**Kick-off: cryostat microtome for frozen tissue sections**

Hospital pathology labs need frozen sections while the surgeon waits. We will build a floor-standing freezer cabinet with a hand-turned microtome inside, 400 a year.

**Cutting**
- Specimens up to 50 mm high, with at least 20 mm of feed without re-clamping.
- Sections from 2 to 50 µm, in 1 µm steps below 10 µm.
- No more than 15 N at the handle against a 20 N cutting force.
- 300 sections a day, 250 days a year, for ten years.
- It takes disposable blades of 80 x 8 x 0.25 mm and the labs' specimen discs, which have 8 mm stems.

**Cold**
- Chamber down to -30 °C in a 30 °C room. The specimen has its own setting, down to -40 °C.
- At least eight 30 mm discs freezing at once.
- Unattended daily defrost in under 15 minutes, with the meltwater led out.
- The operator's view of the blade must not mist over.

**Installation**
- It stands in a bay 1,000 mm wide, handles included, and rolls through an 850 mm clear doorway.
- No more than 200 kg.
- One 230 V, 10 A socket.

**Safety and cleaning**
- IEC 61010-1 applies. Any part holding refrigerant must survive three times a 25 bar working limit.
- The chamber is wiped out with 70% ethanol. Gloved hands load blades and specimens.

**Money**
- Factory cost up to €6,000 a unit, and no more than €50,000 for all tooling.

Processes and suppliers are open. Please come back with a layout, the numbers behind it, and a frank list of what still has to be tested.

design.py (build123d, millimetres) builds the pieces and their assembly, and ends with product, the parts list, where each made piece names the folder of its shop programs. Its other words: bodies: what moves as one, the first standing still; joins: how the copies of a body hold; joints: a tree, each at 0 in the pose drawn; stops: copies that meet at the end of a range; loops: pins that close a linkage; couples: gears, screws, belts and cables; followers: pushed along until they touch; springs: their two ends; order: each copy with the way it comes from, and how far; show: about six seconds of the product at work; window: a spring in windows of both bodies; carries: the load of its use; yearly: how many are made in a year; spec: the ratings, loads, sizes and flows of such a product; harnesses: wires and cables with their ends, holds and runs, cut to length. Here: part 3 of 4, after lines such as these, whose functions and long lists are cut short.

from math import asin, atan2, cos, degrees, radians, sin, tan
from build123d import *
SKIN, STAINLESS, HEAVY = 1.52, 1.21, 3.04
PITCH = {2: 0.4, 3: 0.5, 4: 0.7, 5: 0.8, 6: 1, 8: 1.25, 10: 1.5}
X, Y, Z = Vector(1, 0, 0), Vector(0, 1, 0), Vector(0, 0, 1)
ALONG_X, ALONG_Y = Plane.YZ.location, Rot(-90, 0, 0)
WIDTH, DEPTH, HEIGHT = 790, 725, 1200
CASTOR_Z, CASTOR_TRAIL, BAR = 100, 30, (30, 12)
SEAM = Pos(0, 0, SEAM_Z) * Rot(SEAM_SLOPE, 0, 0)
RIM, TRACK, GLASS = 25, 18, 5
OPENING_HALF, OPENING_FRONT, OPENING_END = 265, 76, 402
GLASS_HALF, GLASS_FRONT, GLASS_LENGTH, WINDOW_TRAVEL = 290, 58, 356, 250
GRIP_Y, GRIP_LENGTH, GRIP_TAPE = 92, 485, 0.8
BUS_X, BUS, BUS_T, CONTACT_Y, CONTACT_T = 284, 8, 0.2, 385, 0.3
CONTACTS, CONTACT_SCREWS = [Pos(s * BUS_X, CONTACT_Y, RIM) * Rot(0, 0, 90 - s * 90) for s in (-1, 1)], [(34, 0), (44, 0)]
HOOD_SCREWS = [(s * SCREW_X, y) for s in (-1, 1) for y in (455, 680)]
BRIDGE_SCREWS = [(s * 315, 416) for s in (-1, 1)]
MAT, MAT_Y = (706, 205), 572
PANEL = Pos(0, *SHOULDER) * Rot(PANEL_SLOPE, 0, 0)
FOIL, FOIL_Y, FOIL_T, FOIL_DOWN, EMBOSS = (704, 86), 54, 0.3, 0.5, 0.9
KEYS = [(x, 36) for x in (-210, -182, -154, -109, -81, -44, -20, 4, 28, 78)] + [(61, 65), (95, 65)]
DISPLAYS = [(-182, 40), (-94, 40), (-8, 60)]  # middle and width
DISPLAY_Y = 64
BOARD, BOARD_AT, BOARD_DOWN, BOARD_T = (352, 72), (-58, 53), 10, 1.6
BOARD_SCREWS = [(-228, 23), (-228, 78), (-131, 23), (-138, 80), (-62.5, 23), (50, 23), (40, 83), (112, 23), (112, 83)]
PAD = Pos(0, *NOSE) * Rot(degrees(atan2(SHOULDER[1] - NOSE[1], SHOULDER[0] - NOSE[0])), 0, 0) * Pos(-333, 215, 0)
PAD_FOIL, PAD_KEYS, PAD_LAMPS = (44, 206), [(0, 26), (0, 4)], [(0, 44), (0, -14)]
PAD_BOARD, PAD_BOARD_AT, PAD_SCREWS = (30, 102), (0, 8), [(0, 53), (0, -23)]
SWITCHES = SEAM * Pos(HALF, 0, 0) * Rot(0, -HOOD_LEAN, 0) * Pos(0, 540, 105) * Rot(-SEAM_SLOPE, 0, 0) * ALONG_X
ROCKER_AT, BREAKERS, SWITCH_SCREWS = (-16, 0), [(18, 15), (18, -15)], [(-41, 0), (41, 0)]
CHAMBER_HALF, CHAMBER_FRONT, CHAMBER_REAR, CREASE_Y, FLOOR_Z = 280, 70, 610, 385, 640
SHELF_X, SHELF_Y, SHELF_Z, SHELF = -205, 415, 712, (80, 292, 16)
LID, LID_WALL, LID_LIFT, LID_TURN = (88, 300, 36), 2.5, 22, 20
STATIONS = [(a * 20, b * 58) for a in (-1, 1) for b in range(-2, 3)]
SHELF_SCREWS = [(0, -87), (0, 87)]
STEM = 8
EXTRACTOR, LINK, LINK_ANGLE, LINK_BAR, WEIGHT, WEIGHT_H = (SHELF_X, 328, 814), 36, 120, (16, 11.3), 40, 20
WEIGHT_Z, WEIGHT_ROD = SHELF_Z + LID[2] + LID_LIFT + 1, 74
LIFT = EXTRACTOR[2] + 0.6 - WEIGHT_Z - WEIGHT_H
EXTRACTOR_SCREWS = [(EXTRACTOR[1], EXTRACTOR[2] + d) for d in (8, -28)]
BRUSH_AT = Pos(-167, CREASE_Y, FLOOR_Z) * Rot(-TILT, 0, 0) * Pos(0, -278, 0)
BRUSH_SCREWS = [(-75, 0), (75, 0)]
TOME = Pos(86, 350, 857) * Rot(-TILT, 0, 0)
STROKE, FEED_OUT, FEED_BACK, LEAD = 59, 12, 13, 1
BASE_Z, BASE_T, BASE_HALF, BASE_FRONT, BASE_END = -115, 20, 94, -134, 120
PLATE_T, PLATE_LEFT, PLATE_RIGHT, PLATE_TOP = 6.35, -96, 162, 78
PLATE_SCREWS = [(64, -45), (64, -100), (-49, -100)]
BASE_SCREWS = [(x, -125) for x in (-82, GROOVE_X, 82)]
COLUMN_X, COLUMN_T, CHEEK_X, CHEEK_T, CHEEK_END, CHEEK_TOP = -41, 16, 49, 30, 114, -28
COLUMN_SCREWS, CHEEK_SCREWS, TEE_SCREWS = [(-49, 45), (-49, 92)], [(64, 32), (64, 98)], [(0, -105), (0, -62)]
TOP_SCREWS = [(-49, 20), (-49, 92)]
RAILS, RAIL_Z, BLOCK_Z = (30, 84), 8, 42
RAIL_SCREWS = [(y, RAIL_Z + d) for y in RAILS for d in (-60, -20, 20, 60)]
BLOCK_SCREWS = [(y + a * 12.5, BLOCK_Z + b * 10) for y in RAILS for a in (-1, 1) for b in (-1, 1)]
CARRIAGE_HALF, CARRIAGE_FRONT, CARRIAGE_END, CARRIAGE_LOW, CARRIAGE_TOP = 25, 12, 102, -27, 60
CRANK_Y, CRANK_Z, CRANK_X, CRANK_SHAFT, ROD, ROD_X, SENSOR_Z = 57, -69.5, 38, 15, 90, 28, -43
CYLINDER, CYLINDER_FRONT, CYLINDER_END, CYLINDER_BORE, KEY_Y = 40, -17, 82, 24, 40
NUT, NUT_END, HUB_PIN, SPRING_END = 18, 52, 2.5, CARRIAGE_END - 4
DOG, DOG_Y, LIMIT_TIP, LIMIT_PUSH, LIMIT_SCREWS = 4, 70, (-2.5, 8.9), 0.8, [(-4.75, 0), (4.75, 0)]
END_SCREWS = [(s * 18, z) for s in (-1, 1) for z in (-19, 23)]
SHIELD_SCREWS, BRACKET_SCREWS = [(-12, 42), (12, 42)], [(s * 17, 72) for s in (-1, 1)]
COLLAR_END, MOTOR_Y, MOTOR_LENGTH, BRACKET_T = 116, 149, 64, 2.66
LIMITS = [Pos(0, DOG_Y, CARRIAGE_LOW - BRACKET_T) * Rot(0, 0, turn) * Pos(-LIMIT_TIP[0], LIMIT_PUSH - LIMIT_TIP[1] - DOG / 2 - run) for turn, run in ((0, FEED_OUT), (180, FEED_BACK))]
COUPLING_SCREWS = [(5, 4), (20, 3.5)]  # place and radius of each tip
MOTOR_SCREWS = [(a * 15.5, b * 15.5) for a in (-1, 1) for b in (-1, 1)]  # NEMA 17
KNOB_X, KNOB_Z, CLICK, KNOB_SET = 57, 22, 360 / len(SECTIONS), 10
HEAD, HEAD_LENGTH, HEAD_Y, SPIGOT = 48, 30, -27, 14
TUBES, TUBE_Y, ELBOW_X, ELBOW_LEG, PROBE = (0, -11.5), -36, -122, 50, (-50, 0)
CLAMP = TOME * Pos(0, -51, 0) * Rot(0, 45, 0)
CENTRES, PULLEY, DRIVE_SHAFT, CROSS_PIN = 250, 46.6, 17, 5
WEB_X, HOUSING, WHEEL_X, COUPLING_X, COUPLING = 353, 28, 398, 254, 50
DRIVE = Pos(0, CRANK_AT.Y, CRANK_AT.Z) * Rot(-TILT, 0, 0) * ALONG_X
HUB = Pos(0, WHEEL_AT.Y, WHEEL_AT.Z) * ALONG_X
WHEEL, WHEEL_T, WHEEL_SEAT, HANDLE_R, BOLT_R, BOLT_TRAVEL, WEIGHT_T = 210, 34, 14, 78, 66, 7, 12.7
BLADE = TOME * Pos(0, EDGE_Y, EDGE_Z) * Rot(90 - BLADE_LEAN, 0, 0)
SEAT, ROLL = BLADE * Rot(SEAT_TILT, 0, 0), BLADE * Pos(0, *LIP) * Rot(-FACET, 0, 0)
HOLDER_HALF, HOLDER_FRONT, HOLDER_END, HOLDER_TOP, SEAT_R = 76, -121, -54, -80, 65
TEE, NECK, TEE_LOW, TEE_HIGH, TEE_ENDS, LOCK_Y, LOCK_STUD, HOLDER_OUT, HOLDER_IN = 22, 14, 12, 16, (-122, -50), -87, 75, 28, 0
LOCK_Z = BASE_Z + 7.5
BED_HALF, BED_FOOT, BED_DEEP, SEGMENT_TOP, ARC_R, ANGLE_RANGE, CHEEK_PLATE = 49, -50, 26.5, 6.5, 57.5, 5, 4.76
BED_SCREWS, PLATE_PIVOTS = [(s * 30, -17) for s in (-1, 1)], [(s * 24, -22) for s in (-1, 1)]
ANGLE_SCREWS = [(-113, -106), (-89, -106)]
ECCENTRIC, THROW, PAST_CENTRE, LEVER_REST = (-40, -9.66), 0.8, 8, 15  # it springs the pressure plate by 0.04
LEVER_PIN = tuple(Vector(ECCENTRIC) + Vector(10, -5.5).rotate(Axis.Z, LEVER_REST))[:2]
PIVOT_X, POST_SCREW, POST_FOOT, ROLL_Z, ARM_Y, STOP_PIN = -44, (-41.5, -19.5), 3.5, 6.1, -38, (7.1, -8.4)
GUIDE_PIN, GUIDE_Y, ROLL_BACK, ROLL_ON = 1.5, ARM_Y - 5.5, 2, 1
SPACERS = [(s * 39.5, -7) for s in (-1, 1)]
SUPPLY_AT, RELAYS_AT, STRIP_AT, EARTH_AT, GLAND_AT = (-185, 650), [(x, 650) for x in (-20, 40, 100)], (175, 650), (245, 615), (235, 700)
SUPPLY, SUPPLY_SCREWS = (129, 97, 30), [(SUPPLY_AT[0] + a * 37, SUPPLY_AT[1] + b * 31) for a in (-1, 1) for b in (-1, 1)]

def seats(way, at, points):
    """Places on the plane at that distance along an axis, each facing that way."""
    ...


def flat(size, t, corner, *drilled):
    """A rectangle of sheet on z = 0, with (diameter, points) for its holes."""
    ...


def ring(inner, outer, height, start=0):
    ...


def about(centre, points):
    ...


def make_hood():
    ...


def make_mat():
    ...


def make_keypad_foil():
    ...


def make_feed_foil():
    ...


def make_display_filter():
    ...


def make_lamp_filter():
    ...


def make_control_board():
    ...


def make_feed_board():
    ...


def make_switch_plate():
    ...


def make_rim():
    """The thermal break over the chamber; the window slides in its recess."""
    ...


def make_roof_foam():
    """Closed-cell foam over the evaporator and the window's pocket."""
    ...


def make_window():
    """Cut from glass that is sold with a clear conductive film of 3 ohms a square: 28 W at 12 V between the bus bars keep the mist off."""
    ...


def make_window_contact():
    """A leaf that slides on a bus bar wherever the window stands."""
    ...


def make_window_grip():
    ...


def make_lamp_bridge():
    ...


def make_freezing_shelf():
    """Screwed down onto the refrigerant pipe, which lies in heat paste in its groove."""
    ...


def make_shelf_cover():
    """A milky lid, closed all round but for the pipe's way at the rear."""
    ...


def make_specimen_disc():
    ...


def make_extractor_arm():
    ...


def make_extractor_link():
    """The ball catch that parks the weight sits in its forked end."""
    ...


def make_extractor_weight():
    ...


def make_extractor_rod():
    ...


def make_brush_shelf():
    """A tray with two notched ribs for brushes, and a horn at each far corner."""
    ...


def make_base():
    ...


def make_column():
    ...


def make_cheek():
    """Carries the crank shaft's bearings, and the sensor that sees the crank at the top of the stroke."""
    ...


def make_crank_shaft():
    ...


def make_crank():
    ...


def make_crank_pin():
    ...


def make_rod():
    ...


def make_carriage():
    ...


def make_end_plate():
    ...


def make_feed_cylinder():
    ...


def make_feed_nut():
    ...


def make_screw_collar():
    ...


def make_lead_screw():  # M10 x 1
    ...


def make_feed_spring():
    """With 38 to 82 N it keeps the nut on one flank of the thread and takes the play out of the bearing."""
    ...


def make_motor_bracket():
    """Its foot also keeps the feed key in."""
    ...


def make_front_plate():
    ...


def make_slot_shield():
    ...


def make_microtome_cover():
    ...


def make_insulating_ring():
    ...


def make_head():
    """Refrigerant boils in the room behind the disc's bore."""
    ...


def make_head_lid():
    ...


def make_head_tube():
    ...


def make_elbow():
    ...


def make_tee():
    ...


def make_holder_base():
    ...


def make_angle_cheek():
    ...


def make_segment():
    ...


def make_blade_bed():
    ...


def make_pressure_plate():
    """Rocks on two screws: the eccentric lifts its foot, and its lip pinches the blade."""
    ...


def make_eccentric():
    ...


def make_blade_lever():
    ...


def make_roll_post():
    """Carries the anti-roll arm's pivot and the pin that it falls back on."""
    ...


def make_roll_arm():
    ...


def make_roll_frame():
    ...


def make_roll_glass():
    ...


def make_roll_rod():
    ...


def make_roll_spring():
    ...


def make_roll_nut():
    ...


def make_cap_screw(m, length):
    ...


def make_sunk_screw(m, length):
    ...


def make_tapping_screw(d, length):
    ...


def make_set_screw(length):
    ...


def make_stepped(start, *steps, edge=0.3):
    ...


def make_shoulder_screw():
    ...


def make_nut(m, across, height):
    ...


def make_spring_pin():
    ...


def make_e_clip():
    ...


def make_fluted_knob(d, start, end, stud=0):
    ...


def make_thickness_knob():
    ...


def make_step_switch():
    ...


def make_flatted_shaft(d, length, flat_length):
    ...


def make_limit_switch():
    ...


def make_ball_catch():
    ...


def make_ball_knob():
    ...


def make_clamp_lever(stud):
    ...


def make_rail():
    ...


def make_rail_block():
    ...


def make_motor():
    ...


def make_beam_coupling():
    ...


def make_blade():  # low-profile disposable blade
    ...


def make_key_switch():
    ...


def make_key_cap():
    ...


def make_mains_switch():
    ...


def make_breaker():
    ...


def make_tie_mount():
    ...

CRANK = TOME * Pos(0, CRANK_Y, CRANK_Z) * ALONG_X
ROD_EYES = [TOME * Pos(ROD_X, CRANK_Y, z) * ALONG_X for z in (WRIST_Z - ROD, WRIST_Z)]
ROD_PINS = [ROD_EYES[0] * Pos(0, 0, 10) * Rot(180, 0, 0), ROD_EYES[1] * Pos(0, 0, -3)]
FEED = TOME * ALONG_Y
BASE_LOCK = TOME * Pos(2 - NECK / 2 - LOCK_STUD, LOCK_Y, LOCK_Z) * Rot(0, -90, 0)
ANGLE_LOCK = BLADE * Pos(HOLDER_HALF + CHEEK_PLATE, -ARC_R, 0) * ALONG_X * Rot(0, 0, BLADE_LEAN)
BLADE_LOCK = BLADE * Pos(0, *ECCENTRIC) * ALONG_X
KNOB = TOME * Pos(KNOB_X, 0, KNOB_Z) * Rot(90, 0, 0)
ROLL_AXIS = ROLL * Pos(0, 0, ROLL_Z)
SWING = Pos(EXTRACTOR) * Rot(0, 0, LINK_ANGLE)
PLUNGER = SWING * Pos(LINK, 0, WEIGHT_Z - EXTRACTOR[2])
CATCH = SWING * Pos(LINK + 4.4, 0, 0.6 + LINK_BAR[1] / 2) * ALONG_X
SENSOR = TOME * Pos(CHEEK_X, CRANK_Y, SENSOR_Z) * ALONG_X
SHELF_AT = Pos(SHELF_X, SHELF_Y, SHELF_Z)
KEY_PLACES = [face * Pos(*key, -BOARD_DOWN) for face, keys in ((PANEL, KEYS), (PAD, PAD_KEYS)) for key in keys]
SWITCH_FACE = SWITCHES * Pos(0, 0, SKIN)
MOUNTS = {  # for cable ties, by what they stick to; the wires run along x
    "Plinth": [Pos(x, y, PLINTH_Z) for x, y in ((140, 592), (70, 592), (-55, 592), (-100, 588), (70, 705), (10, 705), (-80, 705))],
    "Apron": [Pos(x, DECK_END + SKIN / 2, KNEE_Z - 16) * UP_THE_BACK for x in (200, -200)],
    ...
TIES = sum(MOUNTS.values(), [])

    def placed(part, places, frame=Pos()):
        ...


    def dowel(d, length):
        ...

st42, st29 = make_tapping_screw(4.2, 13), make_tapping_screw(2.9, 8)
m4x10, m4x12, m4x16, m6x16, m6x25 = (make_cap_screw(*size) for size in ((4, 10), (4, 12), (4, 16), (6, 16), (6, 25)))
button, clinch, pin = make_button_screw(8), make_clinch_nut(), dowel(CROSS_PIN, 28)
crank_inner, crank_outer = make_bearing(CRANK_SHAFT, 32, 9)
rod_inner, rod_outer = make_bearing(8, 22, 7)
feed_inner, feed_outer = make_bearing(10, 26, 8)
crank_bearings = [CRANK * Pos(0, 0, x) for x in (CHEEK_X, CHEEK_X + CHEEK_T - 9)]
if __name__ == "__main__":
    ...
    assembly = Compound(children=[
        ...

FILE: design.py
        SHELF_AT * make_freezing_shelf(),  # Freezing shelf-1
        *placed(m4x16, seats(Z, SHELF[2] - 5, SHELF_SCREWS), SHELF_AT),  # Shelf screw
        SHELF_AT * Pos(*STATIONS[5], SHELF[2]) * make_specimen_disc(),  # Specimen disc-1
        SHELF_AT * make_shelf_cover(),  # Shelf cover-1
        Pos(EXTRACTOR) * make_extractor_arm(),  # Extractor arm-1
        *placed(m4x10, seats(X, 6 - CHAMBER_HALF, EXTRACTOR_SCREWS)),  # Extractor screw
        SWING * ring(5.3, 10, 0.5),  # Extractor wave washer-1
        SWING * Pos(0, 0, 0.6) * make_extractor_link(),  # Extractor link-1
        *placed(make_shoulder_screw(), [SWING, ROLL_AXIS * Pos(PIVOT_X, ARM_Y, 0) * Rot(90, 0, 0)]),  # Pivot screw
        PLUNGER * make_extractor_weight(),  # Extractor weight-1
        PLUNGER * Pos(0, 0, WEIGHT_H) * make_extractor_rod(),  # Extractor rod-1
        PLUNGER * Pos(0, 0, WEIGHT_H + WEIGHT_ROD) * make_ball_knob(),  # Extractor knob-1
        CATCH * make_ball_catch(),  # Extractor catch-1
        CATCH * Pos(0, 0, 0.56) * Sphere(1.25),  # Extractor catch ball-1
        BRUSH_AT * make_brush_shelf(),  # Brush shelf-1
        *placed(m4x10, seats(Z, 4, BRUSH_SCREWS), BRUSH_AT),  # Brush shelf screw

        TOME * Pos(0, 0, BASE_Z) * make_base(),  # Base-1
        *placed(m6x25, seats(Z, BASE_Z - 6.5, BASE_SCREWS), TOME),  # Base screw
        *placed(m6x25, seats(-Z, BASE_Z - BASE_T + 6.5, COLUMN_SCREWS + CHEEK_SCREWS + TEE_SCREWS), TOME),  # Frame screw
        TOME * make_column(),  # Column-1
        TOME * make_cheek(),  # Cheek-1
        *placed(make_rail(), [Pos(COLUMN_X, y, RAIL_Z) for y in RAILS], TOME),  # Rail
        *placed(make_rail_block(), [Pos(COLUMN_X, y, BLOCK_Z) for y in RAILS], TOME),  # Rail block
        *placed(make_cap_screw(3, 12), seats(X, COLUMN_X + 5.5, RAIL_SCREWS), TOME),  # Rail screw
        TOME * make_carriage(),  # Carriage-1
        *placed(make_cap_screw(3, 25), seats(X, 22 - CARRIAGE_HALF, BLOCK_SCREWS), TOME),  # Carriage screw
        *placed(crank_inner, crank_bearings),  # Crank bearing inner ring
        *placed(crank_outer, crank_bearings),  # Crank bearing outer ring
        CRANK * make_crank_shaft(),  # Crank shaft-1
        CRANK * Pos(0, 0, CRANK_X) * make_crank(),  # Crank-1
        *placed(make_crank_pin(), ROD_PINS),  # Crank pin
        *placed(make_e_clip(), [p * Pos(0, 0, 10.1) for p in ROD_PINS]),  # Pin clip
        ROD_EYES[0] * make_rod(),  # Connecting rod-1
        *placed(rod_inner, ROD_EYES),  # Rod bearing inner ring
        *placed(rod_outer, ROD_EYES),  # Rod bearing outer ring
        FEED * make_feed_cylinder(),  # Feed cylinder-1
        TOME * Pos(0, KEY_Y, CARRIAGE_LOW) * dowel(6, 10),  # Feed key-1
        FEED * Pos(0, 0, NUT_END) * make_feed_nut(),  # Feed nut-1
        *placed(make_spring_pin(), [FEED * seats(-Y, -19.5, [(0, NUT_END - NUT / 2)])[0], BLADE_LOCK * Rot(0, 0, LEVER_REST) * seats(Y, 6, [(0, BED_HALF + 6)])[0]]),  # Hub pin
        FEED * make_lead_screw(),  # Lead screw-1
        TOME * Pos(0, CARRIAGE_END, 0) * make_end_plate(),  # End plate-1
        *placed(m4x16, seats(Y, CARRIAGE_END + 7.5, END_SCREWS), TOME),  # End plate screw
        FEED * Pos(0, 0, CARRIAGE_END) * feed_inner,  # Feed bearing inner ring-1
        FEED * Pos(0, 0, CARRIAGE_END) * feed_outer,  # Feed bearing outer ring-1
        FEED * Pos(0, 0, CARRIAGE_END + 8) * make_screw_collar(),  # Screw collar-1
        FEED * Pos(0, 0, NUT_END) * make_feed_spring(),  # Feed spring-1
        TOME * Pos(0, DOG_Y, -36.5) * dowel(DOG, 24),  # Feed dog-1
        TOME * make_motor_bracket(),  # Motor bracket-1
        *placed(m4x10, seats(-Z, CARRIAGE_LOW - BRACKET_T, BRACKET_SCREWS), TOME),  # Bracket screw
        *placed(make_limit_switch(), LIMITS, TOME),  # Limit switch
        *placed(dowel(2, 2.8), [limit * Pos(*LIMIT_TIP, -3.2) * Rot(90, 0, 0) for limit in LIMITS], TOME),  # Limit plunger
        *placed(make_cap_screw(2, 8), [limit * p for limit in LIMITS for p in seats(-Z, -6.4, LIMIT_SCREWS)], TOME),  # Limit screw
        FEED * Pos(0, 0, MOTOR_Y) * make_motor(),  # Feed motor-1
        FEED * Pos(0, 0, MOTOR_Y - 20) * make_flatted_shaft(8, 29.9, 15),  # Feed motor shaft-1
        *placed(make_cap_screw(3, 6), seats(-Y, MOTOR_Y - BRACKET_T, MOTOR_SCREWS), TOME),  # Motor screw
        FEED * Pos(0, 0, COLLAR_END) * make_beam_coupling(),  # Motor coupling-1
        *placed(make_set_screw(6), [Pos(0, COLLAR_END + y, r + 6) for y, r in COUPLING_SCREWS], TOME),  # Coupling screw
        SENSOR * dowel(8, 45),  # Stroke sensor-1
        SENSOR * Pos(0, 0, CHEEK_T) * make_nut(8, 13, 4),  # Sensor nut-1
        KNOB * make_step_switch(),  # Thickness switch-1
        KNOB * Pos(0, 0, 15) * Rot(0, 180, 0) * make_flatted_shaft(6, 31.4, 10),  # Thickness switch shaft-1
        KNOB * make_nut(10, 14, 2.5),  # Switch nut-1
        KNOB * seats(-Y, -8.5, [(0, 10)])[0] * make_set_screw(6),  # Knob screw-1
        KNOB * make_thickness_knob(),  # Thickness knob-1
        TOME * Rot(90, 0, 0) * make_front_plate(),  # Front plate-1
        *placed(make_sunk_screw(4, 12), seats(-Y, 0, PLATE_SCREWS), TOME),  # Front plate screw
        TOME * Pos(0, CARRIAGE_FRONT, 0) * Rot(90, 0, 0) * make_slot_shield(),  # Slot shield-1
        *placed(button, seats(-Y, CARRIAGE_FRONT - STAINLESS, SHIELD_SCREWS), TOME),  # Shield screw
        TOME * make_microtome_cover(),  # Microtome cover-1
        *placed(button, seats(Z, PLATE_TOP, TOP_SCREWS), TOME),  # Cover screw
        FEED * make_insulating_ring(),  # Insulating ring-1
        FEED * Pos(0, 0, HEAD_Y) * make_head(),  # Specimen head-1
        FEED * Pos(0, 0, HEAD_Y) * make_head_lid(),  # Head lid-1
        TOME * Pos(0, CYLINDER_FRONT + 7, -12 - (SPIGOT - 0.04) / 2) * Rot(180, 0, 0) * make_set_screw(12),  # Head screw-1
        *placed(make_head_tube(), [Pos(0, TUBE_Y, z) for z in TUBES], TOME),  # Head tube
        TOME * Pos(0, TUBE_Y, 0) * make_elbow(),  # Elbow-1
        TOME * Pos(-10, *PROBE) * Rot(0, -90, 0) * make_stepped(0, (3.9, 16)),  # Head sensor-1
        CLAMP * Pos(0, 0, STEM / 2) * make_fluted_knob(16, 32, 46, stud=5),  # Disc screw-1

        TOME * Pos(0, 0, BASE_Z) * make_tee(),  # T-piece-1
        TOME * make_holder_base(),  # Holder base-1
        BASE_LOCK * make_clamp_lever(LOCK_STUD),  # Base lever-1
        TOME * Pos(HOLDER_HALF, 0, 0) * ALONG_X * make_angle_cheek(),  # Angle cheek-1
        *placed(m4x12, seats(X, HOLDER_HALF + CHEEK_PLATE, ANGLE_SCREWS), TOME),  # Angle cheek screw
        BLADE * make_segment(),  # Segment-1
        ANGLE_LOCK * make_clamp_lever(20),  # Angle lever-1
        BLADE * make_blade_bed(),  # Blade bed-1
        *placed(m4x12, seats(-Y, BED_FOOT - 6, BED_SCREWS), BLADE),  # Bed screw
        SEAT * make_blade(),  # Blade-1
        BLADE * make_pressure_plate(),  # Pressure plate-1
        *placed(make_sunk_screw(4, 12), seats(Z, 4.1, PLATE_PIVOTS), BLADE),  # Pressure plate screw
        BLADE_LOCK * Rot(0, 0, 90 - PAST_CENTRE) * make_eccentric(),  # Eccentric-1
        BLADE * Pos(0, ECCENTRIC[0], -5.9) * dowel(5, 6),  # Push pin-1
        BLADE_LOCK * Pos(0, 0, BED_HALF + 1) * Rot(0, 0, LEVER_REST) * make_blade_lever(),  # Blade lever-1
        BLADE * Pos(BED_HALF - 8, *LEVER_PIN) * ALONG_X * dowel(3, 18),  # Blade lever stop-1
        BLADE * make_roll_post(),  # Anti-roll post-1
        BLADE * Pos(*POST_SCREW, POST_FOOT) * make_sunk_screw(4, 12),  # Post screw-1
        ROLL_AXIS * Pos(PIVOT_X + STOP_PIN[0], ARM_Y + 8, STOP_PIN[1]) * Rot(90, 0, 0) * dowel(3, 18),  # Anti-roll stop-1
        ROLL_AXIS * Pos(0, ARM_Y - 0.1, 0) * make_roll_arm(),  # Anti-roll arm-1
        ROLL * Pos(0, 0, 2.1) * make_roll_frame(),  # Anti-roll frame-1
        ROLL * Pos(0, -10.5, 0.1) * make_roll_glass(),  # Anti-roll glass-1
        *placed(make_fluted_knob(9, 12, 18, stud=3), seats(Z, 0, SPACERS), ROLL),  # Gap screw
        ROLL_AXIS * ALONG_Y * make_roll_rod(),  # Anti-roll rod-1
        ROLL_AXIS * Pos(0, GUIDE_Y, -4.2) * make_stepped(0, (GUIDE_PIN, 6), edge=0.15),  # Anti-roll guide pin-1
        ROLL_AXIS * Pos(0, ARM_Y - 0.1, 0) * ALONG_Y * make_roll_spring(),  # Anti-roll spring-1
        ROLL_AXIS * Pos(0, ARM_Y - 11.9, 0) * ALONG_Y * make_roll_nut(),  # Anti-roll nut-1

        SEAM * make_rim(),  # Rim-1
        SEAM * Pos(0, GLASS_FRONT + GLASS_LENGTH / 2, TRACK) * make_window(),  # Window-1
        *placed(flat((BUS, GLASS_LENGTH - 24), BUS_T, 1), [Pos(s * BUS_X, GLASS_FRONT + GLASS_LENGTH / 2, TRACK + GLASS) for s in (-1, 1)], SEAM),  # Bus bar
        *placed(make_window_contact(), CONTACTS, SEAM),  # Window contact
        *placed(st29, [contact * Pos(*p, CONTACT_T) for contact in CONTACTS for p in CONTACT_SCREWS], SEAM),  # Contact screw
        SEAM * Pos(0, 0, RIM) * make_roof_foam(),  # Roof foam-1
        SEAM * Pos(0, GRIP_Y, TRACK + GLASS) * flat((GRIP_LENGTH, 9), GRIP_TAPE, 1),  # Grip tape-1
        SEAM * Pos(0, GRIP_Y, TRACK + GLASS + GRIP_TAPE) * make_window_grip(),  # Window grip-1
        SEAM * make_lamp_bridge(),  # Lamp bridge-1
        SEAM * Pos(0, OPENING_END + 6, RIM - 3) * flat((2 * GLASS_HALF - 24, 5), 3, 0.5),  # Window wiper-1
        *placed(st42, seats(Z, RIM + SKIN, BRIDGE_SCREWS), SEAM),  # Bridge screw
        SEAM * Pos(0, 385, 45) * flat((300, 16), 10, 3),  # Lamp-1
        make_hood(),  # Hood-1
        *placed(make_tapping_screw(4.2, 38), seats(-Z, -SKIN, HOOD_SCREWS), SEAM),  # Hood screw
        Pos(0, MAT_Y, HEIGHT - 2) * make_mat(),  # Mat-1
        PANEL * Pos(0, 0, -FOIL_DOWN) * make_keypad_foil(),  # Keypad foil-1
        PAD * Pos(0, 0, -FOIL_DOWN) * make_feed_foil(),  # Feed foil-1
        *placed(make_display_filter(), [Pos(x, DISPLAY_Y, -FOIL_DOWN - 0.5) for x, _ in DISPLAYS], PANEL),  # Display filter
        *placed(make_lamp_filter(), [Pos(*p, -FOIL_DOWN - 0.5) for p in PAD_LAMPS], PAD),  # Lamp filter
        PANEL * Pos(*BOARD_AT, -BOARD_DOWN - BOARD_T) * make_control_board(),  # Control board-1
        PAD * Pos(*PAD_BOARD_AT, -BOARD_DOWN - BOARD_T) * make_feed_board(),  # Feed board-1
        *placed(st29, [face * p for face, screws in ((PANEL, BOARD_SCREWS), (PAD, PAD_SCREWS)) for p in seats(-Z, -BOARD_DOWN - BOARD_T, screws)]),  # Board screw
        *placed(make_key_switch(), KEY_PLACES),  # Key switch
        *placed(make_key_cap(), KEY_PLACES),  # Key cap
        SWITCHES * make_switch_plate(),  # Switch plate-1
        *placed(st29, seats(Z, 0, SWITCH_SCREWS), SWITCH_FACE),  # Switch plate screw
        SWITCH_FACE * Pos(ROCKER_AT) * make_mains_switch(),  # Mains switch-1
        *placed(make_breaker(), [Pos(p) for p in BREAKERS], SWITCH_FACE),  # Breaker
        *placed(make_nut(9.6, 13, 3), [Pos(p) for p in BREAKERS], SWITCH_FACE),  # Breaker nut
        *placed(make_tie_mount(), TIES),  # Tie mount
    ])


def made(name, material, finish=None, **more):
    return {name: {"folder": name.lower().replace(" ", "_").replace("-", "_"), "material": material, "finish": finish or material, **more}}


def bought(what, *names, **more):
    return {name: {"bought": what, **more} for name in names}


def thread(male, d, start, end, pitch=None):
    return {"male": male, "d": d, "pitch": pitch or PITCH[d], "from": start, "to": end}


def male(d, z0, z1, pitch=None):
    return [thread(True, d, [0, 0, z0], [0, 0, z1], pitch)]


def female(d, z0, z1, pitch=None):
    return [thread(False, d, [0, 0, z0], [0, 0, z1], pitch)]


def each(name, last, first=1):
    return [f"{name}-{k}" for k in range(first, last + 1)]


def one(*names):
    return [name if name[-1].isdigit() or name[0] == "@" else name + "-1" for name in names]


def at(frame, *point):
    return list((frame * Pos(*point)).position)


def way(frame, direction):
    return list((frame * Pos(direction)).position - frame.position)


def put(names, direction=None, travel=60, frame=Pos(), **more):
    names = one(*names.split(", ")) if isinstance(names, str) else names
    if isinstance(direction, list):
        return {"put": names, "path": [way(frame, move) for move in direction], **more}
    return {"put": names, **({"from": way(frame, direction), "travel": travel} if direction else {}), **more}


def group(name, *steps):
    return {"group": name, "steps": list(steps)}


def joined(how, *pairs):
    return [[*one(*pair.split(" / ")), how] for pair in pairs]


def joint(name, kind, on, frame, axis, span=None, point=(0, 0, 0), **more):
    return {"name": name, "type": kind, "on": on, "moves": name, "at": at(frame, *point), "axis": way(frame, axis), **({"range": span} if span else {}), **more}


def stop(name, value, a, b):
    return {"joint": name, "at": value, "between": one(a, b)}


CREAM, DARK, SILVER, BLACK = "#e4e2d8 paint", "#1f1d2b paint", "aluminium", "black plastic"
STEEL, INOX, ALLOY, PU, POM = "steel DC01", "stainless steel 304", "aluminium 6061-T6", "cast polyurethane", "acetal (POM)"
TURNED = "stainless steel 303"
SWING_END = 180 - degrees(asin((8 + LINK_BAR[0]) / 2 / LINK))
SINK = WEIGHT_ROD - LIFT - LINK_BAR[1]
CORNER = Vector(BED_FOOT, SEGMENT_TOP) - Vector(ECCENTRIC)
BLADE_FREE = degrees(atan2(CORNER.Y, CORNER.X) - asin(4 / CORNER.length)) - LEVER_REST

pieces = {}

for entry in (
    made("Plinth", STEEL, DARK), made("Plinth cheek", STEEL, DARK), made("Foot bar", "mild steel S235", DARK), made("Castor bar", "mild steel S235", DARK), made("Air grille", STEEL, DARK),
    *(made(name, STEEL, CREAM) for name in ("Left wall", "Right wall", "Apron", "Drive channel", "Front panel", "Rear panel")),
    made("Card plate", STEEL, "#6d6c66 paint"), made("Switch plate", "ABS V0", "#55565a plastic"), made("Lamp bridge", STEEL, "black paint"),
    made("Hood", PU, "#f0f0ec paint"), made("Mat", PU, "#22202c rubber"), made("Brush shelf", PU, BLACK), made("Elbow", PU, "#2c2c2c plastic"),
    *(made(name, "PET", "#dfe0e2 plastic", flexible=True) for name in ("Keypad foil", "Feed foil")), made("Display filter", "PET", "#c0103c plastic"), made("Lamp filter", "PET", "#d8cf4a plastic"),
    made("Shelf cover", PU, "#e9e7ec plastic"), made("Roof foam", "foam", "#d9c98a foam"), made("Window contact", "phosphor bronze", "nickel", flexible=True), made("Shelf pipe", "copper", "black paint"),
    made("Control board", "FR4", "green plastic"), made("Feed board", "FR4", "green plastic"), made("Rim", "PVC", BLACK), made("Insulation", "foam", "#d9c98a foam"),
    made("Window", "soda-lime glass", "clear"), made("Anti-roll glass", "soda-lime glass", "clear"), made("Window grip", "aluminium 6063-T6", "black paint"),
    *(made(name, INOX) for name in ("Trough", "Trough left end", "Trough right end", "Pedestal", "Drain", "Coil bracket", "Evaporator cover", "Shelf bracket", "Motor bracket",
                                    "Slot shield", "Microtome cover", "Angle cheek")),
    *(made(name, "copper") for name in ("Hairpin", "Coil tube", "Chamber suction pipe", "Chamber hot gas pipe", "Chamber capillary", "Head suction pipe", "Head capillary")),
    *(made(name, "brass CW617N", "brass") for name in ("Manifold", "Union block")),
    made("Specimen head", "copper", "nickel"), made("Head lid", "brass CW617N", "nickel"), made("Head tube", "copper", "nickel"), made("Evaporator fins", "aluminium 1050-H14", SILVER),
    *(made(name, ALLOY, SILVER) for name in ("Bearing housing", "Freezing shelf", "Specimen disc", "Extractor arm", "Extractor link", "Base", "Column", "Cheek", "Carriage", "End plate",
                                             "Connecting rod", "Front plate", "Holder base", "Segment", "Anti-roll post", "Anti-roll arm", "Anti-roll frame")),
    made("Handwheel", ALLOY, "#f0f0ec paint"), made("T-piece", ALLOY, "black anodised"), made("Blade lever", ALLOY, "black anodised"), made("Counterweight", "mild steel S235", "zinc steel"),
    *(made(name, TURNED) for name in ("Wheel shaft", "Transfer shaft", "Wheel washer", "Lock bolt", "Crank shaft", "Crank", "Crank pin", "Feed cylinder",
                                      "Screw collar", "Eccentric", "Blade bed", "Pressure plate")),
    made("Extractor weight", TURNED, threads=female(6, WEIGHT_H, WEIGHT_H - 13)), made("Extractor rod", TURNED, threads=male(6, -10, -2) + male(6, WEIGHT_ROD + 2, WEIGHT_ROD + 10)),
    made("Anti-roll rod", INOX, threads=male(4, -60, -47)), made("Anti-roll nut", ALLOY, "black anodised", threads=female(4, 0, -13)),
    made("Lead screw", TURNED, threads=male(10, 18, 70, LEAD)), made("Feed nut", "phosphor bronze", threads=female(10, -NUT, 0, LEAD)),
    made("Coupling", POM, "white plastic"), made("Insulating ring", "phenolic laminate", "#9a9a98 plastic"),
    made("Feed spring", "stainless spring steel 301"), made("Anti-roll spring", "stainless spring steel 301"),
    bought("TAPPING 4.2x13", "Front screw", finish="blackened steel"), bought("TAPPING 4.2x13", "Rear screw", "Side screw", "Bridge screw"),
    bought("TAPPING 4.2x38", "Hood screw"), bought("TAPPING 2.9x8", "Board screw", "Switch plate screw", "Contact screw"),
    *(bought(f"{size} A2", *names, material=INOX, finish=INOX) for size, *names in (  # all that stand in the chamber
        ("TAPPING 4.2x13", "Evaporator screw"), ("ISO4762 M2x8", "Limit screw"), ("ISO4762 M3x6", "Motor screw"), ("ISO4762 M3x12", "Rail screw"), ("ISO4762 M3x25", "Carriage screw"),
        ("ISO4762 M4x10", "Extractor screw", "Brush shelf screw", "Bracket screw"), ("ISO4762 M4x12", "Angle cheek screw", "Bed screw"),
        ("ISO4762 M4x16", "Shelf screw", "End plate screw", "Union screw"), ("ISO4762 M6x25", "Base screw", "Frame screw"), ("ISO7380 M4x8", "Coil screw", "Shield screw", "Cover screw"),
        ("ISO10642 M4x12", "Front plate screw", "Pressure plate screw", "Post screw"), ("ISO4026 M5x6", "Knob screw", "Coupling screw"), ("ISO4026 M5x12", "Head screw"), ("ISO4035 M8x1", "Sensor nut"))),
    bought("ISO4762 M3x5", "Supply screw"), bought("ISO4762 M4x12", "Relay screw"), bought("ISO4762 M5x14", "Housing screw"), bought("ISO4762 M5x20", "Earth stud"),
    bought("toothed lock washer DIN 6798 A 5.3", "Earth washer", material="spring steel", finish="zinc steel"),
    bought("ISO4762 M6x16", "Wall screw", "Unit screw"), bought("ISO7040 M6", "Plinth nut"), bought("ISO10511 M4", "Relay nut"),
    bought("hexagon weld nut DIN 929 M5", "Housing nut", material="mild steel", threads=female(5, 0, 4)),
    bought("hexagon weld nut DIN 929 M6, stainless", "Pedestal nut", material=INOX, threads=female(6, 0, 5)),
    bought("weld-on flat tab 6.3 x 0.8", "Earth tab", material="mild steel", finish="nickel"),
    bought("ISO10642 M6x16", "Wheel screw"), bought("ISO4026 M5x8", "Pulley screw"),
    bought("ISO4032 M10", "Castor nut"), bought("ISO4032 M5", "Earth nut"), bought("CLINCH M4", "Clinch nut", material="stainless steel 420", finish=INOX),
    bought("DIN6799 6", "Pin clip", material="stainless spring steel 301", finish=INOX),
    *(bought(f"hardened dowel pin {size}, stainless, ISO 8734", *names, material="stainless steel 420", finish="ground steel") for size, *names in (
        ("5 m6 x 28", "Cross pin"), ("5 m6 x 50", "Lock pin"), ("4 m6 x 24", "Feed dog"), ("1.5 m6 x 6", "Anti-roll guide pin"), ("3 m6 x 18", "Anti-roll stop", "Blade lever stop"))),
    bought("ISO2338 6x10", "Feed key"), bought("ISO2338 5x6", "Push pin"), bought("ORING 7x1.5", "Lock O-ring"), bought("DIN137 M5", "Extractor wave washer"),
    bought("slotted spring pin ISO 8752 2.5 x 12, heavy duty, stainless", "Hub pin", material="stainless spring steel 301", flexible=True),
    *(bought(f"BEARING {size}", f"{name} bearing inner ring", f"{name} bearing outer ring") for name, size in (("Drive", 6003), ("Crank", 6002), ("Rod", 608), ("Feed", 6000))),
    bought("shoulder screw 5 x 12, M4, stainless", "Pivot screw", material=INOX, threads=male(4, 0, -8)),
    bought("levelling foot M10 x 37, 40 across", "Levelling foot", material="zinc steel", grams=70, threads=male(10, 17, 54)),
    bought("swivel castor 75 x 25, M10 x 25, 100 kg", "Castor fork", material="zinc steel", grams=181, threads=male(10, CASTOR_Z, CASTOR_Z + 25)),
    bought("swivel castor 75 x 25, M10 x 25, 100 kg", "Castor wheel", material="rubber", finish="dark grey rubber", grams=101),
    bought("refrigeration condensing unit R404A, 230 V, 690 W at -25 C, with drier, hot-gas valve and 25 bar cut-out", "Chamber condensing unit", material="mild steel", finish="black paint", grams=24000),
    bought("refrigeration condensing unit R404A, 230 V, 200 W at -25 C, with drier and 25 bar cut-out", "Head condensing unit", material="mild steel", finish="black paint", grams=17000),
    bought("enclosed power supply 12 V 100 W, 8.5 A, 129 x 97 x 30", "Power supply", material="aluminium", grams=230,
           threads=[thread(False, 3, [*p, 0], [*p, 3]) for p in about(SUPPLY_AT, SUPPLY_SCREWS)]),
    bought("solid-state relay 25 A 230 V, input 3 to 32 V DC", "Relay", material="PBT", finish=BLACK, grams=110),
    bought("terminal strip 4 ways, 20 A 400 V, with cover", "Terminal strip", material="PA6", finish=BLACK, grams=40),
    bought("cable gland M16 with lock nut", "Cord gland", material="PA6", finish="grey plastic", threads=male(16, 0, -9, 1.5)),
    bought("cable gland M16 with lock nut", "Gland nut", material="PA6", finish="grey plastic", threads=female(16, 0, 5, 1.5)),
    bought("double-sided acrylic foam tape 9 x 0.8", "Grip tape", material="foam", finish="black rubber"),
    bought("self-adhesive open-cell foam strip 5 x 3, 6 kPa, faced with PTFE film", "Window wiper", material="foam", finish="black rubber"),
    bought("felt sealing ring 14.5 x 38 x 10", "Shaft seal", material="felt", finish="grey felt"),
    bought("two-part polyurethane sealing resin", "Chamber pipe seal", "Head pipe seal", material=PU, finish="grey rubber"),
    bought("foam pipe insulation 8 x 6, slit, self-sealing", "Pipe sleeve", material="foam", finish="black rubber"),
    bought("cable tie mount 19 x 19, self-adhesive", "Tie mount", material="PA6", finish="white plastic"),
    bought("silicone grommet 16 x 11", "Grommet", material="silicone", finish="black rubber"),
    bought("rocker switch, two poles, 16 A 250 V, snap-in 22 x 30", "Mains switch", material="PA6", finish=BLACK, grams=15),
    bought("thermal circuit breaker 10 A 250 V, push to reset", "Breaker", material="PA6", finish=BLACK, grams=12, threads=male(9.6, 0, 10, 0.94)),
    bought("panel nut 3/8-27", "Breaker nut", material="brass", finish="nickel", threads=female(9.6, 0, 3, 0.94)),
    bought("LED lamp bar 12 V 4 W, 300 long, self-adhesive", "Lamp", material="PC", finish="white plastic", grams=45),
    bought("NTC temperature probe 10k, flat case 25 x 12 x 5", "Chamber sensor", material="aluminium", grams=4), bought("NTC temperature probe 10k, 4 x 16", "Head sensor", material=INOX, grams=2),
    bought("tact switch 12 x 12, 2.5 N, with cap", "Key switch", material="PA6", finish=BLACK, grams=1),
    bought("tact switch 12 x 12, 2.5 N, with cap", "Key cap", material="ABS", finish="#c4c5c8 plastic", grams=1),
    bought("timing pulley HTD 5M, 30 teeth, 15 mm belt, bore 17", "Pulley", material="aluminium", grams=95, threads=[thread(False, 5, [8.5, 0, 9], [16.5, 0, 9])]),
    bought("timing belt HTD 5M, 15 x 650", "Belt", material="rubber CR", finish="black rubber", grams=35),
    bought("cylindrical handle 22 x 65, M8, revolving", "Handle", material="PA6", finish=BLACK, grams=55, threads=male(8, 0, -12)),
    bought("silicone hose 12 x 16", "Drain hose", material="silicone", finish="white rubber", flexible=True, tube=16),
    bought("ball knob 20, M6", "Extractor knob", material="bakelite", finish=BLACK, threads=female(6, 0, 12)),
    bought("profile rail and carriage miniature 15, stainless, 132 long, 4.61 kN", "Rail", material="stainless steel 440C", finish="ground steel"),
    bought("profile rail and carriage miniature 15, stainless, 132 long, 4.61 kN", "Rail block", material="stainless steel 440C", finish="ground steel", grams=59,
           threads=[thread(False, 3, [16, *p], [12, *p]) for p in about((RAILS[0], BLOCK_Z), BLOCK_SCREWS[:4])]),
    bought("ball plunger M4 x 9, slot, stainless, 4 to 9 N", "Extractor catch", material=TURNED, threads=male(4, 0, 9)),
    bought("ball plunger M4 x 9, slot, stainless, 4 to 9 N", "Extractor catch ball", material="stainless steel 440C", finish="ground steel"),
    bought("black-nickel-plated copper tape 8 x 0.2, with conductive adhesive", "Bus bar", material="copper", finish="blackened steel"),
    bought("sealed subminiature microswitch 20 x 10 x 6.4, 0.1 A 30 V, with leads, to -40 C", "Limit switch", "Limit plunger", material="PBT", finish=BLACK),
    bought("inductive sensor M8 x 1, flush, range 2 mm, NPN 10 to 30 V, with leads, to -40 C", "Stroke sensor", material=INOX, grams=14, threads=male(8, 0, 45, 1)),
    bought("rotary step switch, 24 detents of 15 degrees, 80 N mm, end stops, 10k resistor chain, sealed", "Thickness switch", material="zinc", grams=25, threads=male(10, -PLATE_T, 3.5, 0.75)),
    bought("rotary step switch, 24 detents of 15 degrees, 80 N mm, end stops, 10k resistor chain, sealed", "Thickness switch shaft", material=TURNED),
    bought("panel nut M10 x 0.75", "Switch nut", material="brass", finish="nickel", threads=female(10, 0, 2.5, 0.75)),
    bought("geared stepper motor for the cold, frame 42, 1.8 degrees, planetary 5:1, 0.8 N m, 1 A", "Feed motor", material="laminated steel", finish="black paint", grams=430,
           threads=[thread(False, 3, [*p, 0], [*p, 4.5]) for p in MOTOR_SCREWS]),
    bought("geared stepper motor for the cold, frame 42, 1.8 degrees, planetary 5:1, 0.8 N m, 1 A", "Feed motor shaft", material=TURNED, finish="ground steel"),
    bought("beam coupling 8 to 8, 19 x 25, for set screws", "Motor coupling", material="aluminium",
           threads=[thread(False, 5, [0, -4, z], [0, -9.5, z]) for z, _ in COUPLING_SCREWS]),
    bought("fluted control knob 22 with pointer, bore 6, for a set screw", "Thickness knob", material="aluminium", finish=BLACK, threads=[thread(False, 5, [0, -3, 10], [0, -11, 10])]),
    bought("fluted thumb screw M5 x 32, stainless with plastic head", "Disc screw", material=INOX, finish="#35322e plastic", grams=8, threads=male(5, 0, 32)),
    bought("fluted thumb screw M3 x 12, nylon", "Gap screw", material="PA6", finish=BLACK, threads=male(3, 0, 12)),
    bought("adjustable clamping lever M6 x 75, lever 45 mm", "Base lever", material=INOX, finish=BLACK, grams=45, threads=male(6, 0, -LOCK_STUD)),
    bought("adjustable clamping lever M6 x 20, lever 45 mm", "Angle lever", material=INOX, finish=BLACK, grams=38, threads=male(6, 0, -20)),
    bought("low-profile microtome blade 80 x 8 x 0.25, hardened", "Blade", material="stainless steel 420", finish="ground steel"),
):
    pieces |= entry

bodies = {
    "cabinet": one("Plinth"),
    "wheel": one("Handwheel", "Wheel shaft", "Pulley", "Pulley screw", "Cross pin", "Handle", "Wheel washer", "Wheel screw") + each("Counterweight", 2) + each("Drive bearing inner ring", 2),
    "lock": one("Lock bolt", "Lock O-ring", "Lock pin"),
    "transfer": one("Transfer shaft", "Pulley-2", "Pulley screw-2", "Cross pin-2") + each("Drive bearing inner ring", 4, 3),
    "crank": one("Crank shaft", "Crank", "Crank pin", "Pin clip", "Rod bearing inner ring", "Coupling") + each("Cross pin", 4, 3) + each("Crank bearing inner ring", 2),
    "rod": one("Connecting rod") + each("Rod bearing outer ring", 2),
    "stroke": one("Carriage", "Crank pin-2", "Pin clip-2", "Rod bearing inner ring-2", "Feed key", "End plate", "Feed bearing outer ring", "Tie mount-23", "Motor bracket", "Feed motor",
                  "Slot shield", "Feed spring") + each("Rail block", 2) + each("Carriage screw", 8) + each("End plate screw", 4) + each("Bracket screw", 2) + each("Motor screw", 4)
    + each("Shield screw", 2) + each("Limit switch", 2) + each("Limit screw", 4),
    "screw": one("Lead screw", "Feed bearing inner ring", "Screw collar", "Motor coupling", "Feed motor shaft") + each("Coupling screw", 2),
    "front limit": ["Limit plunger-1"],
    "rear limit": ["Limit plunger-2"],
    "feed": one("Feed cylinder", "Feed nut", "Feed dog", "Hub pin", "Insulating ring", "Specimen head", "Head lid", "Head screw", "Elbow", "Head sensor") + each("Head tube", 2),
    "disc screw": one("Disc screw"),
    "thickness": one("Thickness switch shaft", "Thickness knob", "Knob screw"),
    "holder": one("Holder base", "Angle cheek") + each("Angle cheek screw", 2),
    "base clamp": one("Base lever"),
    "angle": one("Segment", "Blade bed", "Pressure plate", "Push pin", "Blade lever stop", "Anti-roll post", "Post screw", "Anti-roll stop", "Pivot screw-2") + each("Bed screw", 2) + each("Pressure plate screw", 2),
    "angle clamp": one("Angle lever"),
    "blade clamp": one("Eccentric", "Blade lever", "Hub pin-2"),
    "blade": one("Blade"),
    "anti-roll": one("Anti-roll arm", "Anti-roll spring"),
    "anti-roll nut": one("Anti-roll nut"),
    "anti-roll height": one(*(f"Anti-roll {part}" for part in ("frame", "glass", "rod", "guide pin"))),
    "left gap": ["Gap screw-1"],
    "right gap": ["Gap screw-2"],
    "window": one("Window", "Grip tape", "Window grip") + each("Bus bar", 2),
    "extractor swing": one("Extractor link", "Extractor catch"),
    "extractor catch": one("Extractor catch ball"),
    "extractor lift": one("Extractor weight", "Extractor rod", "Extractor knob"),
    "shelf cover": one("Shelf cover"),
    "disc": one("Specimen disc"),
    "back key": ["Key cap-13"],
    "forward key": ["Key cap-14"],
}

OPEN = {"window": WINDOW_TRAVEL}
UNCOVERED = {**OPEN, "shelf cover.slide": LID_LIFT, "shelf cover.turn": LID_TURN}
joints = [
    joint("wheel", "hinge", "cabinet", HUB, Z, point=(0, 0, WEB_X), holds_by="hand"),  # it is balanced and rests anywhere, and the lock holds it with the handle up
    joint("lock", "slide", "wheel", HUB, -Z, [0, BOLT_TRAVEL], (0, BOLT_R, WHEEL_X + 11), holds_by=one("Lock O-ring", "Handwheel")),
    joint("transfer", "hinge", "cabinet", DRIVE, Z, point=(0, 0, WEB_X)),
    joint("crank", "hinge", "cabinet", CRANK, Z, point=(0, 0, CHEEK_X + 15)),
    joint("rod", "hinge", "crank", ROD_EYES[0], Z),
    joint("stroke", "slide", "cabinet", TOME, Z, [-STROKE, 0], (COLUMN_X + 7, CRANK_Y, BLOCK_Z)),
    joint("screw", "hinge", "stroke", FEED, Z, [-360 * FEED_BACK / LEAD, 360 * FEED_OUT / LEAD], (0, 0, CARRIAGE_END)),
    joint("feed", "slide", "stroke", FEED, -Z, [-FEED_BACK, FEED_OUT], (0, 0, KEY_Y)),
    *(joint(f"{name} limit", "slide", "stroke", TOME * limit, -Y, [0, 1], (*LIMIT_TIP, -3.2)) for name, limit in zip(("front", "rear"), LIMITS)),
    joint("thickness", "hinge", "cabinet", KNOB, -Z, [-KNOB_SET * CLICK, 360 - (KNOB_SET + 1) * CLICK], after=OPEN, holds_by=one("Thickness switch", "Thickness switch shaft")),
    joint("disc screw", "screw", "feed", CLAMP, Z, [-3330, 9100], (0, 0, HEAD / 2), pitch=0.8, comes_out=True, after=OPEN),
    joint("holder", "slide", "cabinet", TOME, Y, [-HOLDER_OUT, HOLDER_IN], (0, LOCK_Y, LOCK_Z), after={"base clamp": 90}, holds_by=one("Base lever", "T-piece")),
    joint("base clamp", "screw", "holder", BASE_LOCK, Z, [0, 90], pitch=1, after=OPEN),
    joint("angle", "hinge", "holder", BLADE, X, [-ANGLE_RANGE, ANGLE_RANGE], after={"angle clamp": 90}, holds_by=one("Angle lever", "Angle cheek")),
    joint("angle clamp", "screw", "angle", ANGLE_LOCK, Z, [0, 90], pitch=1, after=OPEN),
    joint("blade clamp", "hinge", "angle", BLADE_LOCK, Z, [0, BLADE_FREE], after=OPEN, holds_by=one("Eccentric", "Push pin")),
    joint("blade", "slide", "angle", SEAT, -X, [-100, 100], (0, -4, 0), comes_out=True, after={"blade clamp": BLADE_FREE}, holds_by=one("Pressure plate", "Blade")),
    joint("anti-roll", "hinge", "angle", ROLL_AXIS, -Y, [0, 100], (PIVOT_X, ARM_Y - 6, 0), after=OPEN),
    joint("anti-roll height", "slide", "anti-roll", ROLL_AXIS, Y, [-ROLL_BACK, ROLL_ON], (0, GUIDE_Y, 0)),
    joint("anti-roll nut", "screw", "anti-roll height", ROLL_AXIS, Y, [-5800, 360 * ROLL_BACK / PITCH[4]], (0, ARM_Y - 12, 0), pitch=PITCH[4], comes_out=True, after=OPEN),
    *(joint(f"{side} gap", "screw", "anti-roll height", ROLL, Z, [-36, 7600], (*p, 6), pitch=PITCH[3], comes_out=True, after={"anti-roll": 100})
      for side, p in zip(("left", "right"), SPACERS)),  # a tenth of a turn changes the gap of 0.1 by 0.05
    joint("window", "slide", "cabinet", SEAM, Y, [0, WINDOW_TRAVEL], (0, GLASS_FRONT + GLASS_LENGTH / 2, TRACK), holds_by=one("Window wiper", "Window")),
    joint("extractor swing", "hinge", "cabinet", SWING, Z, [-SWING_END - LINK_ANGLE, SWING_END - LINK_ANGLE], after=OPEN, holds_by=one("Extractor wave washer", "Extractor link")),
    joint("extractor lift", "slide", "extractor swing", PLUNGER, Z, [-SINK, LIFT], (0, 0, 50), after=UNCOVERED, holds_by=one("Extractor catch ball", "Extractor rod")),
    joint("extractor catch", "slide", "extractor swing", CATCH, Z, [-0.1, 0.7]),
    joint("shelf cover", "turn-slide", "cabinet", SHELF_AT, Z, {"slide": [0, LID_LIFT], "turn": [0, LID_TURN]}, (LID[0] / 2, LID[1] / 2, 0), loose=True, after={"shelf cover.slide": LID_LIFT}),
    joint("disc", "slide", "cabinet", SHELF_AT, Z, [0, 15], (*STATIONS[5], SHELF[2]), comes_out=True, holds_by="hand", after=UNCOVERED),
    joint("back key", "slide", "cabinet", KEY_PLACES[12], -Z, [0, 0.3]),
    joint("forward key", "slide", "cabinet", KEY_PLACES[13], -Z, [0, 0.3]),
]

joins = [
    *joined("weld", "Plinth / Plinth cheek-1", "Plinth / Plinth cheek-2", "Foot bar / Plinth cheek-1", "Foot bar / Plinth cheek-2", "Castor bar-1 / Plinth", "Castor bar-2 / Plinth", "Apron / Left wall", "Apron / Right wall",
            "Drive channel / Right wall", "Trough / Trough left end", "Trough / Trough right end", "Trough / Pedestal", "Trough / Drain", "Trough / Shelf bracket"),  # TIG
    *joined("weld", *(f"Housing nut-{k} / Drive channel" for k in range(1, 9)), *(f"Pedestal nut-{k} / Pedestal" for k in (1, 2, 3)),
            *(f"Earth tab-{k} / {sheet}" for k, sheet in enumerate(("Right wall", "Right wall", "Rear panel", "Front panel"), 1))),  # projection welds
    *joined("solder", "Hairpin / Manifold", "Chamber suction pipe / Manifold", "Chamber hot gas pipe / Manifold", "Chamber capillary / Manifold",
            "Head suction pipe / Union block", "Head capillary / Union block", "Head lid / Specimen head", "Head tube-1 / Specimen head", "Head tube-2 / Specimen head",
            *(f"{tube} / Coil bracket-{side}" for tube in ("Hairpin", *each("Coil tube", 2)) for side in (1, 2)),
            *(f"{tube} / {end}" for tube in each("Coil tube", 2) for end in ("Manifold", "Shelf pipe")),
            *(f"{circuit} {pipe} / {circuit} condensing unit" for circuit in ("Chamber", "Head") for pipe in ("suction pipe", "capillary")),
            "Chamber hot gas pipe / Chamber condensing unit"),  # silver brazed with a torch
    *joined("solder", *(f"Key switch-{k} / {'Control' if k <= len(KEYS) else 'Feed'} board" for k in range(1, 15))),
    *joined("glue", "Card plate / Front panel", "Counterweight-1 / Handwheel", "Counterweight-2 / Counterweight-1", "Insulation / Trough", "Insulation / Apron", "Rim / Insulation", "Window grip / Grip tape", "Grip tape / Window", "Lamp / Lamp bridge",
            "Keypad foil / Hood", "Feed foil / Hood", *(f"Display filter-{k} / Keypad foil" for k in (1, 2, 3)), "Lamp filter-1 / Feed foil", "Lamp filter-2 / Feed foil",
            "Anti-roll glass / Anti-roll frame", "Bus bar-1 / Window", "Bus bar-2 / Window", "Roof foam / Rim",
            "Chamber sensor / Trough", "Head sensor / Specimen head", "Window wiper / Lamp bridge", "Shaft seal / Insulation", "Chamber pipe seal / Insulation", "Head pipe seal / Insulation",
            "Pipe sleeve-1 / Chamber suction pipe", "Pipe sleeve-2 / Head suction pipe",
            *(f"Tie mount-{k} / {base}" for k, base in enumerate((base for base, places in MOUNTS.items() for _ in places), 1))),
    *joined("glue", "Cross pin-1 / Wheel shaft", "Cross pin-2 / Transfer shaft", "Cross pin-3 / Crank shaft", "Cross pin-4 / Crank shaft", "Cross pin-4 / Crank", "Crank / Crank shaft",
            "Crank pin-1 / Crank", "Crank pin-2 / Carriage", "Lock pin / Lock bolt", "Feed dog / Feed cylinder", "Screw collar / Lead screw", "Anti-roll stop / Anti-roll post",
            "Blade lever stop / Blade bed", "Anti-roll rod / Anti-roll frame", "Anti-roll guide pin / Anti-roll rod",
            *(f"Rod bearing outer ring-{k} / Connecting rod" for k in (1, 2))),  # retaining compound; the screws of drive and microtome go in with thread locker
    *joined("rests", "Mat / Hood"),
    *joined("overmould", "Elbow / Head tube-1", "Elbow / Head tube-2"),
    *joined("snap", "Mains switch / Switch plate", "Grommet / Trough"),
    *joined("press", *(f"Clinch nut-{k} / {sheet}" for k, sheet in enumerate(["Trough"] * 6 + ["Trough left end"] * 2 + ["Shelf bracket"] * 2 + ["Trough"], 1)),
            *(f"{tube} / Evaporator fins" for tube in ("Hairpin", *each("Coil tube", 2))),  # the tubes are expanded into the fins
            *(f"Drive bearing outer ring-{k} / Bearing housing-{(k + 1) // 2}" for k in range(1, 5)),
            *(f"Drive bearing inner ring-{k} / {'Wheel' if k < 3 else 'Transfer'} shaft" for k in range(1, 5)),
            *(pair for k in (1, 2) for pair in (f"Crank bearing outer ring-{k} / Cheek", f"Crank bearing inner ring-{k} / Crank shaft", f"Rod bearing inner ring-{k} / Crank pin-{k}")),
            "Feed bearing outer ring / End plate", "Feed bearing inner ring / Lead screw", "Feed key / Carriage", "Feed nut / Feed cylinder",
            "Hub pin-1 / Feed cylinder", "Hub pin-1 / Feed nut", "Hub pin-2 / Eccentric", "Hub pin-2 / Blade lever", "Drain hose / Drain"),
]


def bearing(name, k, direction, frame, travel=20):
    return put([f"{name} bearing inner ring-{k}", f"{name} bearing outer ring-{k}"], direction, travel, frame)


def spindle(k, name):
    """The first bearing is pressed onto the bare shaft, and the second onto shaft and housing at once."""
    inner = group(f"{name} with bearing", put(name), bearing("Drive", 2 * k - 1, X, Pos(), 120))
    return group(name, put(f"Bearing housing-{k}"), inner, put(f"@{name} with bearing", -X, 120), bearing("Drive", 2 * k, X, Pos(), 100))


order = [
    put("Plinth"), put("Plinth cheek-1", -X), put("Plinth cheek-2", X), put("Foot bar", -Z), put(each("Castor bar", 2), Z), put(each("Levelling foot", 2), -Z),
    put(each("Castor fork", 4) + each("Castor wheel", 4), -Z), put(each("Castor nut", 4), Z),
    put("Power supply", Z), put(each("Supply screw", 4), -Z), put(each("Relay", 3) + one("Terminal strip"), Z), put(each("Relay screw", 8), Z), put(each("Relay nut", 8), -Z),
    put("Earth stud, Cord gland", -Z), put("Earth washer", Z), put("Earth nut, Gland nut", Z),
    put("Chamber condensing unit, Head condensing unit", Z), put(each("Unit screw", 4), Z, 260), put(each("Unit screw", 8, 5), [50 * Z, 200 * Y]), put(each("Plinth nut", 14, 7), -Z),
    group("channel", put("Drive channel"), put(each("Housing nut", 8), X, 40)),
    group("body", put("Right wall"), put(each("Earth tab", 2), Z, 20), put("@channel", -X), put("Apron", -X), put("Left wall", -X)),
    put("@body", Z, 300), put(each("Wall screw", 6), Z), put(each("Plinth nut", 6), -Z),
    *(put(f"Pulley-{k}", [4 * Z, run * X, -150 * Z, 500 * Y], frame=DRIVE) for k, run in ((1, CENTRES + 80), (2, 80))), put("Belt", in_place="wound"),
    spindle(1, "Wheel shaft"), put("@Wheel shaft", -X, 90), spindle(2, "Transfer shaft"), put("@Transfer shaft", -X, 60), put(each("Housing screw", 8), [-90 * X, 300 * Z]), put("Shaft seal", -X),
    put("Pulley screw-1", -X, 30, DRIVE), put("Pulley screw-2", X, 30, DRIVE), put("Cross pin-1", Y, 30), put("Cross pin-2", X, 30, DRIVE),
    group("trough", put("Trough"), put(each("Clinch nut", 4) + ["Clinch nut-11"], Y), put(each("Clinch nut", 6, 5), -Z, 20, BRUSH_AT), put("Drain", -Z),
          group("pedestal", put("Pedestal"), put(each("Pedestal nut", 3), -Z, 40, TOME)), put("@pedestal", Z, 60, TOME),
          put("Trough left end", -X), put(each("Clinch nut", 8, 7), -X), put("Trough right end", X),
          group("shelf bracket", put("Shelf bracket"), put(each("Clinch nut", 10, 9), -Z, 20)), put("@shelf bracket", Z, 400)),
    group("cold box", put("Insulation"), put("@trough", Z, 480), put("Grommet", -Y, 20)), put("@cold box", [-40 * X, 500 * Z]), put("Drain hose", in_place="threaded"),
    put("Chamber sensor, Tie mount-21", -Y, 20),
    group("cylinder", put("Feed cylinder"), put("Feed nut", Y, 60, TOME), put("Hub pin-1", Z, 20, TOME), put("Feed spring", Y, 60, TOME), put("Lead screw", Y, 90, TOME)),
    group("end", put("End plate"), bearing("Feed", 1, -Y, TOME)),
    group("motor", put("Motor bracket"), put("Feed motor, Feed motor shaft", Y, 40, TOME), put(each("Motor screw", 4), -Y, 20, TOME),
          put(each("Limit switch", 2) + each("Limit plunger", 2) + ["Tie mount-23"], -Z, 20, TOME), put(each("Limit screw", 4), -Z, 20, TOME)),
    group("carriage", put("Carriage"), put("@cylinder", -Y, 140, TOME), put("Feed key", -Z, 20, TOME), put("@end", Y, 50, TOME), put(each("End plate screw", 4), Y, 30, TOME),
          put("Screw collar", Y, 40, TOME), put("Motor coupling", Y, 30, TOME), put("@motor", Y, 120, TOME), put("Feed dog", -Z, 30, TOME),
          put(each("Bracket screw", 2), -Z, 20, TOME), put(each("Coupling screw", 2), Z, 20, TOME),
          put("Crank pin-2", X, 20), put("Slot shield", -Y, 40, TOME), put(each("Shield screw", 2), -Y, 20, TOME)),
    group("rod", put("Connecting rod"), bearing("Rod", 1, X, TOME), bearing("Rod", 2, X, TOME)),
    group("crank", put("Cheek"), group("crank shaft", put("Crank shaft"), bearing("Crank", 2, -X, TOME, 50)), put("@crank shaft", X, 60), bearing("Crank", 1, -X, TOME, 30), put("Crank", -X, 20),
          put("Cross pin-4", Y, 40, TOME), put("Crank pin-1", -X, 20), put("Stroke sensor", X, 40), put("Sensor nut", X, 20), put("Tie mount-22", Z, 20, TOME)),
    group("head", put("Specimen head"), put("Head lid", Y, 30, TOME), put(each("Head tube", 2), -X, 30), put("Elbow", -X, 80), put("Head sensor", -X, 20),
          put("Disc screw", Z, 30, CLAMP)),
